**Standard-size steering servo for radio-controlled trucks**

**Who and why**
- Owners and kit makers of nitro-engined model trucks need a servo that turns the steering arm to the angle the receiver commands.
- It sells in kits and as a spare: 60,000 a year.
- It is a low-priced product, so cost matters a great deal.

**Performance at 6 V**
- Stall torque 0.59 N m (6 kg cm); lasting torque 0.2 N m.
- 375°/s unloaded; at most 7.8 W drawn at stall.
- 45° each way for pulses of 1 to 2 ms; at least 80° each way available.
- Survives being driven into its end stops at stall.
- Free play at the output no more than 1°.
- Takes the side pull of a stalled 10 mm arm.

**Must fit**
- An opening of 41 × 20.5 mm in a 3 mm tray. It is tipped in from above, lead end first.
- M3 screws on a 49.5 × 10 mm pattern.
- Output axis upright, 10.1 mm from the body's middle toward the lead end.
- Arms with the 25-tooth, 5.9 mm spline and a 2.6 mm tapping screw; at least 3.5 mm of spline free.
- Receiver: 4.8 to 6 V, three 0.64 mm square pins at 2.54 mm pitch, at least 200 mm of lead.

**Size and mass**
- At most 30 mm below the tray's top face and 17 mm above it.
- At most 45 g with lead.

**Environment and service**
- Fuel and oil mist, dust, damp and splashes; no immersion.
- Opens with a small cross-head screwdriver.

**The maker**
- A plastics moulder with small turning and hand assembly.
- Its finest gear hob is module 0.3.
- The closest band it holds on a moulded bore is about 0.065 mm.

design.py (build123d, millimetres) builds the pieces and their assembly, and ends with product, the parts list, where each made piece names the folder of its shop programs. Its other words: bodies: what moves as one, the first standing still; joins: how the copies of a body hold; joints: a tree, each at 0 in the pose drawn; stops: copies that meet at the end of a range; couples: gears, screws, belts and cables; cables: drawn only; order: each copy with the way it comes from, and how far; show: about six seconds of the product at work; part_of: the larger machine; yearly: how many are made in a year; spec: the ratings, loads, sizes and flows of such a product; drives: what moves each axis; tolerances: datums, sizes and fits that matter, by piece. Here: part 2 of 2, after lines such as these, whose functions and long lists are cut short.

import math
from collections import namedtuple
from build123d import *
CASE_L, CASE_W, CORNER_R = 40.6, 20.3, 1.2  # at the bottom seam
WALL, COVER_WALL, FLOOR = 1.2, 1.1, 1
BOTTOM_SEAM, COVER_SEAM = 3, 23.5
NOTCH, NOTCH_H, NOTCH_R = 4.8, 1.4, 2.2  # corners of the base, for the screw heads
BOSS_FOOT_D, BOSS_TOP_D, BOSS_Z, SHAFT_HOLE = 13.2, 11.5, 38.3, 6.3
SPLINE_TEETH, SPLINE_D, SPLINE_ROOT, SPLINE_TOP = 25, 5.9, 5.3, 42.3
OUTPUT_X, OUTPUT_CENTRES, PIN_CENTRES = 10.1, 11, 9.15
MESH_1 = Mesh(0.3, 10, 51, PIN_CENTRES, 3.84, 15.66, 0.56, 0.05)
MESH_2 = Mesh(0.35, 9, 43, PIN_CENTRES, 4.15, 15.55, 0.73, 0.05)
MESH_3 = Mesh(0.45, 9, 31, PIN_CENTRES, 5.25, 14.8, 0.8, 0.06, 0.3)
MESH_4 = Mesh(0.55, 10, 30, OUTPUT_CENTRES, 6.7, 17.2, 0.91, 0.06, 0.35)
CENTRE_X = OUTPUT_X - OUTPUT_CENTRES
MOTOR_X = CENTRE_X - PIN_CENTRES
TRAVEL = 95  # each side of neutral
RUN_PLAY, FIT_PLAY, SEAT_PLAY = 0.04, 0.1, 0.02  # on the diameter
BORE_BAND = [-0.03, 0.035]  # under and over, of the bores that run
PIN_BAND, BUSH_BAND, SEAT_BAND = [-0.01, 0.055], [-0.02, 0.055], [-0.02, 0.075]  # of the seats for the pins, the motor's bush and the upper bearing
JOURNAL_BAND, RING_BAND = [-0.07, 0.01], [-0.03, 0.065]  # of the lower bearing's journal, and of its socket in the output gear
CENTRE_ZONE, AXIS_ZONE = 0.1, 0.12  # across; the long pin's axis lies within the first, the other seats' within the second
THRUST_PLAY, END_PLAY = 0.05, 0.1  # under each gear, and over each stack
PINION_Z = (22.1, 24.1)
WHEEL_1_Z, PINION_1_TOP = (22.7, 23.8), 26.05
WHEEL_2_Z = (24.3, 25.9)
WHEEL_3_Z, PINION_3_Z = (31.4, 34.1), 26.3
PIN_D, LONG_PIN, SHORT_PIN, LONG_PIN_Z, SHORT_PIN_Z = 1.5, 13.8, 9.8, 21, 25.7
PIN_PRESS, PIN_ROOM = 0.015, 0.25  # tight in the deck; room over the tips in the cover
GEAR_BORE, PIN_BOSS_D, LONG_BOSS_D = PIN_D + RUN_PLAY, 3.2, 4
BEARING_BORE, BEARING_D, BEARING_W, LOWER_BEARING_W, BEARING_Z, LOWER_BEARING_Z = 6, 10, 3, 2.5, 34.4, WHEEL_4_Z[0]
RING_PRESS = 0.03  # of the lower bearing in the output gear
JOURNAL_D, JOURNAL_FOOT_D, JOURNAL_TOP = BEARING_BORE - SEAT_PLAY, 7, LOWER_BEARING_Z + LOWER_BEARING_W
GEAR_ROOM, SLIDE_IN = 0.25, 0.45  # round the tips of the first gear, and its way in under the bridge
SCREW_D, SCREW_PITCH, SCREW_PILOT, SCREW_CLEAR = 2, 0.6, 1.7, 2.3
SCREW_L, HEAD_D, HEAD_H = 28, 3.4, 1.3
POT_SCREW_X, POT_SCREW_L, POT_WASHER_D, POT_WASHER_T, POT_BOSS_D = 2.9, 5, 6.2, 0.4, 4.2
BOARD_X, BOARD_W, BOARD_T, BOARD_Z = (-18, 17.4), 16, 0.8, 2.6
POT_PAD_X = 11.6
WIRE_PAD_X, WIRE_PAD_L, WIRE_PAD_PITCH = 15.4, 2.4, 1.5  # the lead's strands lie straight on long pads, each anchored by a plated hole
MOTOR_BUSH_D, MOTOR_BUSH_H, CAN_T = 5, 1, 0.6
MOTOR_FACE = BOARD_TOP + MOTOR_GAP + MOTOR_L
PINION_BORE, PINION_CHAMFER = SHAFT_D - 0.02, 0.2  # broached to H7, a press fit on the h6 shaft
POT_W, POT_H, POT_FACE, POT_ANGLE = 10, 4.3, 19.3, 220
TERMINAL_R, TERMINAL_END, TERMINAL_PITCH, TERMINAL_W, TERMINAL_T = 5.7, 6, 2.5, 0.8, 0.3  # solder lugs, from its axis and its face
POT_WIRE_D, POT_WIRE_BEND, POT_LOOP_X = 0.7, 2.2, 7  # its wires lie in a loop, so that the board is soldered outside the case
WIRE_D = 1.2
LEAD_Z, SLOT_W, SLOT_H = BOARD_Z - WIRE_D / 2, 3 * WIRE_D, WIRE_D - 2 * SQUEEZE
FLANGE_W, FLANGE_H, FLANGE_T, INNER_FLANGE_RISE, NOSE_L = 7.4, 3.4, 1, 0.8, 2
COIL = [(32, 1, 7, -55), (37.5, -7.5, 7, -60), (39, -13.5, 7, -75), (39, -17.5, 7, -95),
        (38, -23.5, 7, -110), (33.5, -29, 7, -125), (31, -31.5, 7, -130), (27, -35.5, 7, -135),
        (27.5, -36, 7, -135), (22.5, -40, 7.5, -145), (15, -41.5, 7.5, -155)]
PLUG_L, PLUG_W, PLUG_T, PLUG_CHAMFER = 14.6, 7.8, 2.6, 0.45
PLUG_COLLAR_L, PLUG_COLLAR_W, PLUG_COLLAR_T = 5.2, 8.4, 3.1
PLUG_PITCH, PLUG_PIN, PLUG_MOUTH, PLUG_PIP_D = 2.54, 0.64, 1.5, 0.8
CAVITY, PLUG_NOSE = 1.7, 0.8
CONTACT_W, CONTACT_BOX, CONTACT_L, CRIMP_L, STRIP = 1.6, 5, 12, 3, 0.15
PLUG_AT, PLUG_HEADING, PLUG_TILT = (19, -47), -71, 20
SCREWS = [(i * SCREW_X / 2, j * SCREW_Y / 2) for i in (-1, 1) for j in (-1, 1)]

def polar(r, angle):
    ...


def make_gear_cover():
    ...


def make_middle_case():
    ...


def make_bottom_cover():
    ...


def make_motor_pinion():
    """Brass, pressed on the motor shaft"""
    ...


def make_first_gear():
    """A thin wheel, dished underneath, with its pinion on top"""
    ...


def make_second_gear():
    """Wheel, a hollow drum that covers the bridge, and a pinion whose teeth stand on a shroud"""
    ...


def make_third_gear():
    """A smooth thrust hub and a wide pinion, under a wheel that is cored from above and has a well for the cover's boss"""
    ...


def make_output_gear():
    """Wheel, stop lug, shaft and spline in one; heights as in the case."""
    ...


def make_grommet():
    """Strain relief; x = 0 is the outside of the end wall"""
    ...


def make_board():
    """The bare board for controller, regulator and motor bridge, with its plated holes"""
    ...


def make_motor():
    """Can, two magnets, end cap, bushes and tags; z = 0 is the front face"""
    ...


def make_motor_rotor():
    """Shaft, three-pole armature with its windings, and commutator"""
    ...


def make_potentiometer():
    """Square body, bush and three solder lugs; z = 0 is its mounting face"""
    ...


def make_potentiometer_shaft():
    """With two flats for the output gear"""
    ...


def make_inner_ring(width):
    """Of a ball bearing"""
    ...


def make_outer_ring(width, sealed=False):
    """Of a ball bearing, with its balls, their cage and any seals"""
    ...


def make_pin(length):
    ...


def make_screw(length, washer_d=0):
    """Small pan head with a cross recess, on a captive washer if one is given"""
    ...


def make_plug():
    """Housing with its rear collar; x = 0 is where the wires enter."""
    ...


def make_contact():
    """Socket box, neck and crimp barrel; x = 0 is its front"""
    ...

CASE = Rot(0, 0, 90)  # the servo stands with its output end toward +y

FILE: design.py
PLUG = CASE * Pos(*PLUG_AT, PLUG_COLLAR_T / 2 * math.cos(math.radians(PLUG_TILT))) * Rot(0, 0, PLUG_HEADING) * Rot(0, -PLUG_TILT, 0)


def in_place(frame, point):
    return list((frame * Pos(Vector(point))).position)


def coil_point(degrees):
    """The middle of the ribbon that far into the coil, and the way out from the coil's axis."""
    k = min(int(degrees // 180), len(COIL) - 2)
    x, y, r, heading = (a + (b - a) * (degrees / 180 - k) for a, b in zip(COIL[k], COIL[k + 1]))
    turn = math.radians(degrees)
    out = Vector(*polar(math.sin(turn), math.radians(heading + 90)), -math.cos(turn))
    return Vector(x, y, r + WIRE_D * 0.75) + out * r, out


def wire_way(side):
    """From its pad, through the grommet and the coil, into its contact; side 1 is signal, 0 plus, -1 ground."""
    way = [(Vector(WIRE_PAD_X - WIRE_PAD_L / 2, side * WIRE_PAD_PITCH, LEAD_Z), Vector(1, 0, 0))]
    way += [(Vector(CASE_L / 2 + x, side * WIRE_D, LEAD_Z), Vector(1, 0, 0)) for x in (-WALL - FLANGE_T, FLANGE_T + NOSE_L)]
    for degrees in range(0, 180 * (len(COIL) - 1), 45):
        point, out = coil_point(degrees)
        along = (coil_point(degrees + 20)[0] - coil_point(max(degrees - 20, 0))[0]).normalized()
        way.append((point + along.cross(out).normalized() * side * WIRE_D, along))
    way = [(in_place(CASE, point), in_place(CASE, along)) for point, along in way]
    way += [(in_place(PLUG, (x, side * PLUG_PITCH, 0)), list(Plane(PLUG).x_dir)) for x in (0, PLUG_L - PLUG_NOSE - CONTACT_L + CRIMP_L)]
    return [["case", point, along] for point, along in way]


def pot_wire_way(side):
    """From its lug, round a slack loop, down into its hole in the board; side 1 is plus, 0 the wiper, -1 ground."""
    r, x, z = POT_WIRE_BEND, OUTPUT_X + TERMINAL_R, POT_FACE - TERMINAL_END
    down, back, on = (0, 0, -1), (-1, 0, 0), (1, 0, 0)
    way = [(x, z, down), (x - r, z - r, back), (POT_LOOP_X, z - r, back), (POT_LOOP_X - r, z - 2 * r, down), (POT_LOOP_X, z - 3 * r, on),
           (POT_PAD_X - r, z - 3 * r, on), (POT_PAD_X, z - 4 * r, down), (POT_PAD_X, BOARD_Z, down)]
    return [["case", in_place(CASE, (x, side * TERMINAL_PITCH, z)), in_place(CASE, along)] for x, z, along in way]


if __name__ == "__main__":
    case_screw, contact = make_screw(SCREW_L), make_contact()
    assembly = Compound(children=[
        CASE * make_middle_case(),  # Middle case-1
        CASE * make_gear_cover(),  # Gear cover-1
        CASE * make_bottom_cover(),  # Bottom cover-1
        CASE * Location((MOTOR_X, 0, MOTOR_FACE)) * make_motor(),  # Motor-1
        CASE * Location((MOTOR_X, 0, MOTOR_FACE)) * make_motor_rotor(),  # Motor rotor-1
        CASE * Location((MOTOR_X, 0, PINION_Z[0])) * make_motor_pinion(),  # Motor pinion-1
        CASE * Location((CENTRE_X, 0, WHEEL_1_Z[0])) * make_first_gear(),  # First gear-1
        CASE * Location((MOTOR_X, 0, WHEEL_2_Z[0])) * make_second_gear(),  # Second gear-1
        CASE * Location((CENTRE_X, 0, PINION_1_TOP + THRUST_PLAY)) * make_third_gear(),  # Third gear-1
        CASE * Location((OUTPUT_X, 0, 0)) * make_output_gear(),  # Output gear-1
        CASE * Location((CENTRE_X, 0, LONG_PIN_Z)) * make_pin(LONG_PIN),  # Long pin-1
        CASE * Location((MOTOR_X, 0, SHORT_PIN_Z)) * make_pin(SHORT_PIN),  # Short pin-1
        CASE * Location((OUTPUT_X, 0, BEARING_Z)) * make_inner_ring(BEARING_W),  # Upper inner ring-1
        CASE * Location((OUTPUT_X, 0, BEARING_Z)) * make_outer_ring(BEARING_W, sealed=True),  # Upper outer ring-1
        CASE * Location((OUTPUT_X, 0, LOWER_BEARING_Z)) * make_inner_ring(LOWER_BEARING_W),  # Lower inner ring-1
        CASE * Location((OUTPUT_X, 0, LOWER_BEARING_Z)) * make_outer_ring(LOWER_BEARING_W),  # Lower outer ring-1
        CASE * Location((OUTPUT_X, 0, POT_FACE)) * make_potentiometer(),  # Potentiometer-1
        CASE * Location((OUTPUT_X, 0, POT_FACE)) * make_potentiometer_shaft(),  # Potentiometer shaft-1
        CASE * Location((POT_SCREW_X, 0, POT_FACE - POT_H), (180, 0, 0)) * make_screw(POT_SCREW_L, POT_WASHER_D),  # Potentiometer screw-1
        CASE * Location((0, 0, BOARD_Z)) * make_board(),  # Board-1
        CASE * Location((CASE_L / 2, 0, LEAD_Z)) * make_grommet(),  # Grommet-1
        *[CASE * Location((x, y, NOTCH_H), (180, 0, 0)) * case_screw for x, y in SCREWS],  # Case screw
        PLUG * make_plug(),  # Plug housing-1
        *[PLUG * Location((PLUG_L - PLUG_NOSE, j * PLUG_PITCH, 0)) * contact for j in (1, 0, -1)],  # Socket contact
    ])

Z, BELOW = [0, 0, 1], [0, 0, -1]
MOTOR = "brushed DC motor 17 x 17, 6 V 1.3 A stalled, 16000 rpm, 3.7 mN m"
POTENTIOMETER = f"rotary potentiometer 5k linear, {POT_W} mm, {POT_ANGLE} degrees, solder lugs"
UPPER_BEARING = "ball bearing MR106-2RS sealed, 6 x 10 x 3"
LOWER_BEARING = "ball bearing MR106 open, 6 x 10 x 2.5"
LEAD_PLUG = "servo plug, 3-way, 2.54 pitch, 3 A, sold crimped on its 26 AWG lead"
CASE_FINISH = "#1f1f22 plastic"


def forming_thread(length):
    return [{"male": True, "d": SCREW_D, "pitch": -SCREW_PITCH, "from": [0, 0, 0], "to": [0, 0, -length]}]


def seat(x, z, d, band):
    """A round seat on one of the train's axes, held in size and place."""
    return {"at": [x, 0, z], "d": d, "size": band, "position": CENTRE_ZONE if x == CENTRE_X else AXIS_ZONE}


product = {
    "name": "Standard RC servo, 6 kg cm",
    "yearly": 60000,
    "part_of": "radio-controlled truck",
    "pieces": {
        "Gear cover": {"folder": "gear_cover", "material": "PBT-GF30", "finish": CASE_FINISH},
        "Middle case": {"folder": "middle_case", "material": "PBT-GF30", "finish": CASE_FINISH},
        "Bottom cover": {"folder": "bottom_cover", "material": "PBT-GF30", "finish": CASE_FINISH},
        "Motor pinion": {"folder": "motor_pinion", "material": "brass C360", "finish": "brass"},
        "First gear": {"folder": "first_gear", "material": "acetal (POM)", "finish": "white plastic"},
        "Second gear": {"folder": "second_gear", "material": "PA6-GF30", "finish": "#eeeadb plastic"},
        "Third gear": {"folder": "third_gear", "material": "PA6-GF30", "finish": "#e2dcc4 plastic"},
        "Output gear": {"folder": "output_gear", "material": "PA6-GF30", "finish": "#d6d29a plastic"},  # natural colour
        "Grommet": {"folder": "grommet", "material": "rubber NBR", "finish": "black rubber"},
        "Board": {"folder": "board", "material": "FR4", "finish": "green plastic"},
        "Motor": {"bought": MOTOR, "material": "steel", "finish": "zinc steel", "grams": 10.5},
        "Motor rotor": {"bought": MOTOR, "material": "steel", "finish": "steel", "grams": 3.5},
        "Potentiometer": {"bought": POTENTIOMETER, "finish": "black plastic", "grams": 1},
        "Potentiometer shaft": {"bought": POTENTIOMETER, "finish": "black plastic", "grams": 0.15},
        "Upper inner ring": {"bought": UPPER_BEARING, "material": "bearing steel 100Cr6", "finish": "steel", "grams": 0.3},
        "Upper outer ring": {"bought": UPPER_BEARING, "material": "bearing steel 100Cr6", "finish": "steel", "grams": 0.45},
        "Lower inner ring": {"bought": LOWER_BEARING, "material": "bearing steel 100Cr6", "finish": "steel", "grams": 0.25},
        "Lower outer ring": {"bought": LOWER_BEARING, "material": "bearing steel 100Cr6", "finish": "steel", "grams": 0.35},
        "Long pin": {"bought": f"hardened needle roller DIN 5402-3 {PIN_D} x {LONG_PIN}", "material": "bearing steel 100Cr6", "finish": "steel", "grams": 0.19},
        "Short pin": {"bought": f"hardened needle roller DIN 5402-3 {PIN_D} x {SHORT_PIN}", "material": "bearing steel 100Cr6", "finish": "steel", "grams": 0.14},
        "Case screw": {"bought": f"thread-forming pan head screw {SCREW_D} x {SCREW_L}, cross recess PH0", "material": "steel",
                       "finish": "zinc steel", "grams": 0.65, "threads": forming_thread(SCREW_L)},
        "Potentiometer screw": {"bought": f"thread-forming washer head screw {SCREW_D} x {POT_SCREW_L}, cross recess PH0", "material": "steel",
                                "finish": "zinc steel", "grams": 0.2, "threads": forming_thread(POT_SCREW_L)},
        "Plug housing": {"bought": LEAD_PLUG, "material": "PA6", "finish": CASE_FINISH, "grams": 0.25},
        "Socket contact": {"bought": LEAD_PLUG, "material": "phosphor bronze", "finish": "brass", "grams": 0.07},
    },
    # The gears' bores are held closer than mouldings usually are, so that each runs free on its pin and none rocks.
    # So are the seats that set their centres, which keeps the teeth in mesh.
    "tolerances": {
        **{name: {"features": [{"at": [0, 0, z], "d": GEAR_BORE, "size": BORE_BAND}]}
           for name, z in (("First gear", 2), ("Second gear", 7), ("Third gear", 3))},
        "Motor pinion": {"features": [{"at": [0, 0, 1], "d": PINION_BORE, "size": "H7"}]},
        "Output gear": {"features": [{"at": [0, 0, LOWER_BEARING_Z + 1], "d": BEARING_D - RING_PRESS, "size": RING_BAND}]},
        "Middle case": {
            "datums": [[0, (CASE_W - WALL) / 2, COVER_SEAM], [CENTRE_X, 0, LONG_PIN_Z + 1], [OUTPUT_X + JOURNAL_D / 2, 0, LOWER_BEARING_Z + 1]],
            "features": [seat(CENTRE_X, LONG_PIN_Z + 1, PIN_D - PIN_PRESS, PIN_BAND),
                         seat(MOTOR_X, SHORT_PIN_Z + 1, PIN_D - PIN_PRESS, PIN_BAND),
                         seat(MOTOR_X, MOTOR_FACE + MOTOR_BUSH_H, MOTOR_BUSH_D + SEAT_PLAY, BUSH_BAND),
                         seat(OUTPUT_X, LOWER_BEARING_Z + 1, JOURNAL_D, JOURNAL_BAND)]},
        "Gear cover": {
            "datums": [[0, (CASE_W - WALL) / 2, COVER_SEAM], [CENTRE_X, 0, LONG_PIN_Z + LONG_PIN - 1], [OUTPUT_X, 0, BEARING_Z + 1]],
            "features": [seat(CENTRE_X, LONG_PIN_Z + LONG_PIN - 1, PIN_D, PIN_BAND),
                         seat(MOTOR_X, SHORT_PIN_Z + SHORT_PIN - 0.5, PIN_D, PIN_BAND),
                         seat(OUTPUT_X, BEARING_Z + 1, BEARING_D + SEAT_PLAY, SEAT_BAND)]},
    },
    "bodies": {
        "case": ["Middle case-1"],
        "output": ["Output gear-1", "Upper inner ring-1", "Lower outer ring-1", "Potentiometer shaft-1"],
        "third gear": ["Third gear-1"],
        "second gear": ["Second gear-1"],
        "first gear": ["First gear-1"],
        "rotor": ["Motor rotor-1", "Motor pinion-1"],
    },
    "joins": [
        ["Motor pinion-1", "Motor rotor-1", "press"],
        ["Upper inner ring-1", "Output gear-1", "press"],
        ["Lower outer ring-1", "Output gear-1", "press"],
        ["Potentiometer shaft-1", "Output gear-1", "press"],
        ["Long pin-1", "Middle case-1", "press"],
        ["Short pin-1", "Middle case-1", "press"],
        ["Motor-1", "Middle case-1", "press"],  # between the pocket's ribs; the pegs take the torque, and the bottom cover backs it
        ["Motor-1", "Board-1", "solder"],
    ],
    "joints": [
        {"name": "output", "type": "hinge", "on": "case", "moves": "output", "at": in_place(CASE, (OUTPUT_X, 0, BEARING_Z)), "axis": Z, "range": [-TRAVEL, TRAVEL]},
        {"name": "third gear", "type": "hinge", "on": "case", "moves": "third gear", "at": in_place(CASE, (CENTRE_X, 0, WHEEL_3_Z[0])), "axis": Z},
        {"name": "second gear", "type": "hinge", "on": "case", "moves": "second gear", "at": in_place(CASE, (MOTOR_X, 0, WHEEL_3_Z[0])), "axis": Z},
        {"name": "first gear", "type": "hinge", "on": "case", "moves": "first gear", "at": in_place(CASE, (CENTRE_X, 0, WHEEL_1_Z[1])), "axis": Z},
        {"name": "rotor", "type": "hinge", "on": "case", "moves": "rotor", "at": in_place(CASE, (MOTOR_X, 0, MOTOR_FACE)), "axis": Z},
    ],
    "couples": [
        {"follows": "third gear", "drive": "output", "ratio": -MESH_4.wheel / MESH_4.pinion, "between": ["Third gear-1", "Output gear-1"]},
        {"follows": "second gear", "drive": "third gear", "ratio": -MESH_3.wheel / MESH_3.pinion, "between": ["Second gear-1", "Third gear-1"]},
        {"follows": "first gear", "drive": "second gear", "ratio": -MESH_2.wheel / MESH_2.pinion, "between": ["First gear-1", "Second gear-1"]},
        {"follows": "rotor", "drive": "first gear", "ratio": -MESH_1.wheel / MESH_1.pinion, "between": ["Motor pinion-1", "First gear-1"]},
    ],
    "stops": [{"joint": "output", "at": end, "between": ["Output gear-1", "Gear cover-1"]} for end in (-TRAVEL, TRAVEL)],
    # 3.7 mN m x 97% (lead and bridge) x 252 x 65% (train) gives 0.59 N m stalled, a third of it for good.
    # 16000 rpm / 252 gives 380 degrees a second unloaded.
    "drives": [{"joint": "output", "by": ["Motor-1", "Motor rotor-1"], "rated": 0.2, "peak": 0.59, "speed": 375, "brake": False}],
    # Rail +6V: the receiver's 4.8 to 6 V, 1.3 A stalled, by the red and black wires to J1. It feeds the bridge Q1 to Q4 (12 A) and the regulator U2.
    # Rail +3V3: from U2, 10 mA. It feeds the controller U1 and the potentiometer.
    # Motor: driven by the bridge through its two tags. Potentiometer: fed by its red and green wires, and read by U1 through the yellow one.
    # Command: the blue wire to U1. There is no brake and no stop button.
    # U1's program keeps within 90 degrees of neutral, halves the drive in a lasting stall and lets go when the pulses cease.
    "cables": [
        *[{"d": WIRE_D, "finish": finish, "through": wire_way(side)}
          for side, finish in ((1, "#1f3494 plastic"), (0, "#d2353b plastic"), (-1, "#161616 plastic"))],
        *[{"d": POT_WIRE_D, "finish": finish, "through": pot_wire_way(side)}
          for side, finish in ((1, "red plastic"), (0, "yellow plastic"), (-1, "green plastic"))],
    ],
    "order": [
        # From below. The potentiometer has its three wires on, and its flats at neutral.
        {"put": ["Middle case-1"]},
        {"put": ["Potentiometer-1", "Potentiometer shaft-1"], "from": BELOW, "travel": 32},
        {"put": ["Potentiometer screw-1"], "from": BELOW, "travel": 20},
        {"group": "motor", "steps": [
            {"put": ["Motor-1", "Motor rotor-1"]},
            {"put": ["Motor pinion-1"], "from": Z, "travel": 5},
        ]},
        # The motor's marked tag, on which plus turns it clockwise as seen on its pinion, goes on the side of the potentiometer's red wire.
        {"put": ["@motor"], "from": BELOW, "travel": 25},
        # From above, with a post of the fixture under the potentiometer. Teeth and pins are greased
        {"put": ["First gear-1"], "path": [in_place(CASE, (SLIDE_IN, 0, 0)), [0, 0, 10]]},
        {"put": ["Long pin-1", "Short pin-1"], "from": Z, "travel": 10},
        {"put": ["Second gear-1"], "from": Z, "travel": 14},
        {"group": "output", "steps": [
            {"put": ["Output gear-1"]},
            {"put": ["Lower inner ring-1", "Lower outer ring-1"], "from": BELOW, "travel": 5},
        ]},
        {"put": ["@output"], "from": Z, "travel": 14},
        {"put": ["Third gear-1"], "from": Z, "travel": 18},
        {"put": ["Upper inner ring-1", "Upper outer ring-1"], "from": Z, "travel": 10},
        {"put": ["Gear cover-1"], "from": Z, "travel": 22},
        # From below again. The wires and the lead, drawn through its grommet, are soldered first, and board, grommet and plug go in together
        {"put": ["Board-1"], "from": BELOW, "travel": 6},
        {"put": ["Grommet-1"], "from": BELOW, "travel": 6},
        {"put": ["Plug housing-1", *[f"Socket contact-{n}" for n in (1, 2, 3)]], "from": Z, "travel": 10},
        # The motor's tags are soldered with the board on its ledges. U1 is then flashed, and its neutral trimmed, at pad TP1 on the open side.
        {"put": ["Bottom cover-1"], "from": BELOW, "travel": 6},
        {"put": [f"Case screw-{n}" for n in (1, 2, 3, 4)], "from": BELOW, "travel": 32},
    ],
    "show": [
        {"move": {"output": 45}, "seconds": 0.8},
        {"move": {"output": -45}, "seconds": 1.2},
        {"move": {"output": 90}, "seconds": 1.4},
        {"move": {"output": -90}, "seconds": 1.7},
        {"move": {"output": 0}, "seconds": 0.9},
    ],
    "spec": {
        "grams": 40,
        "volts": 6,
        "watts": 7.8,
        "work": [{"drive": "rotor", "by": "motor", "out": "output", "travel": 2 * TRAVEL, "newtons": 590, "rated": 3.7}],
        # Stall torque, and the side pull that it gives on a horn 10 long.
        "loads": [{"joint": "output", "newton_metres": 0.59},
                  {"on": "Output gear-1", "newtons": 59, "way": [1, 0, 0], "at": in_place(CASE, (OUTPUT_X, 0, (BOSS_Z + SPLINE_TOP) / 2))}],
    },
}
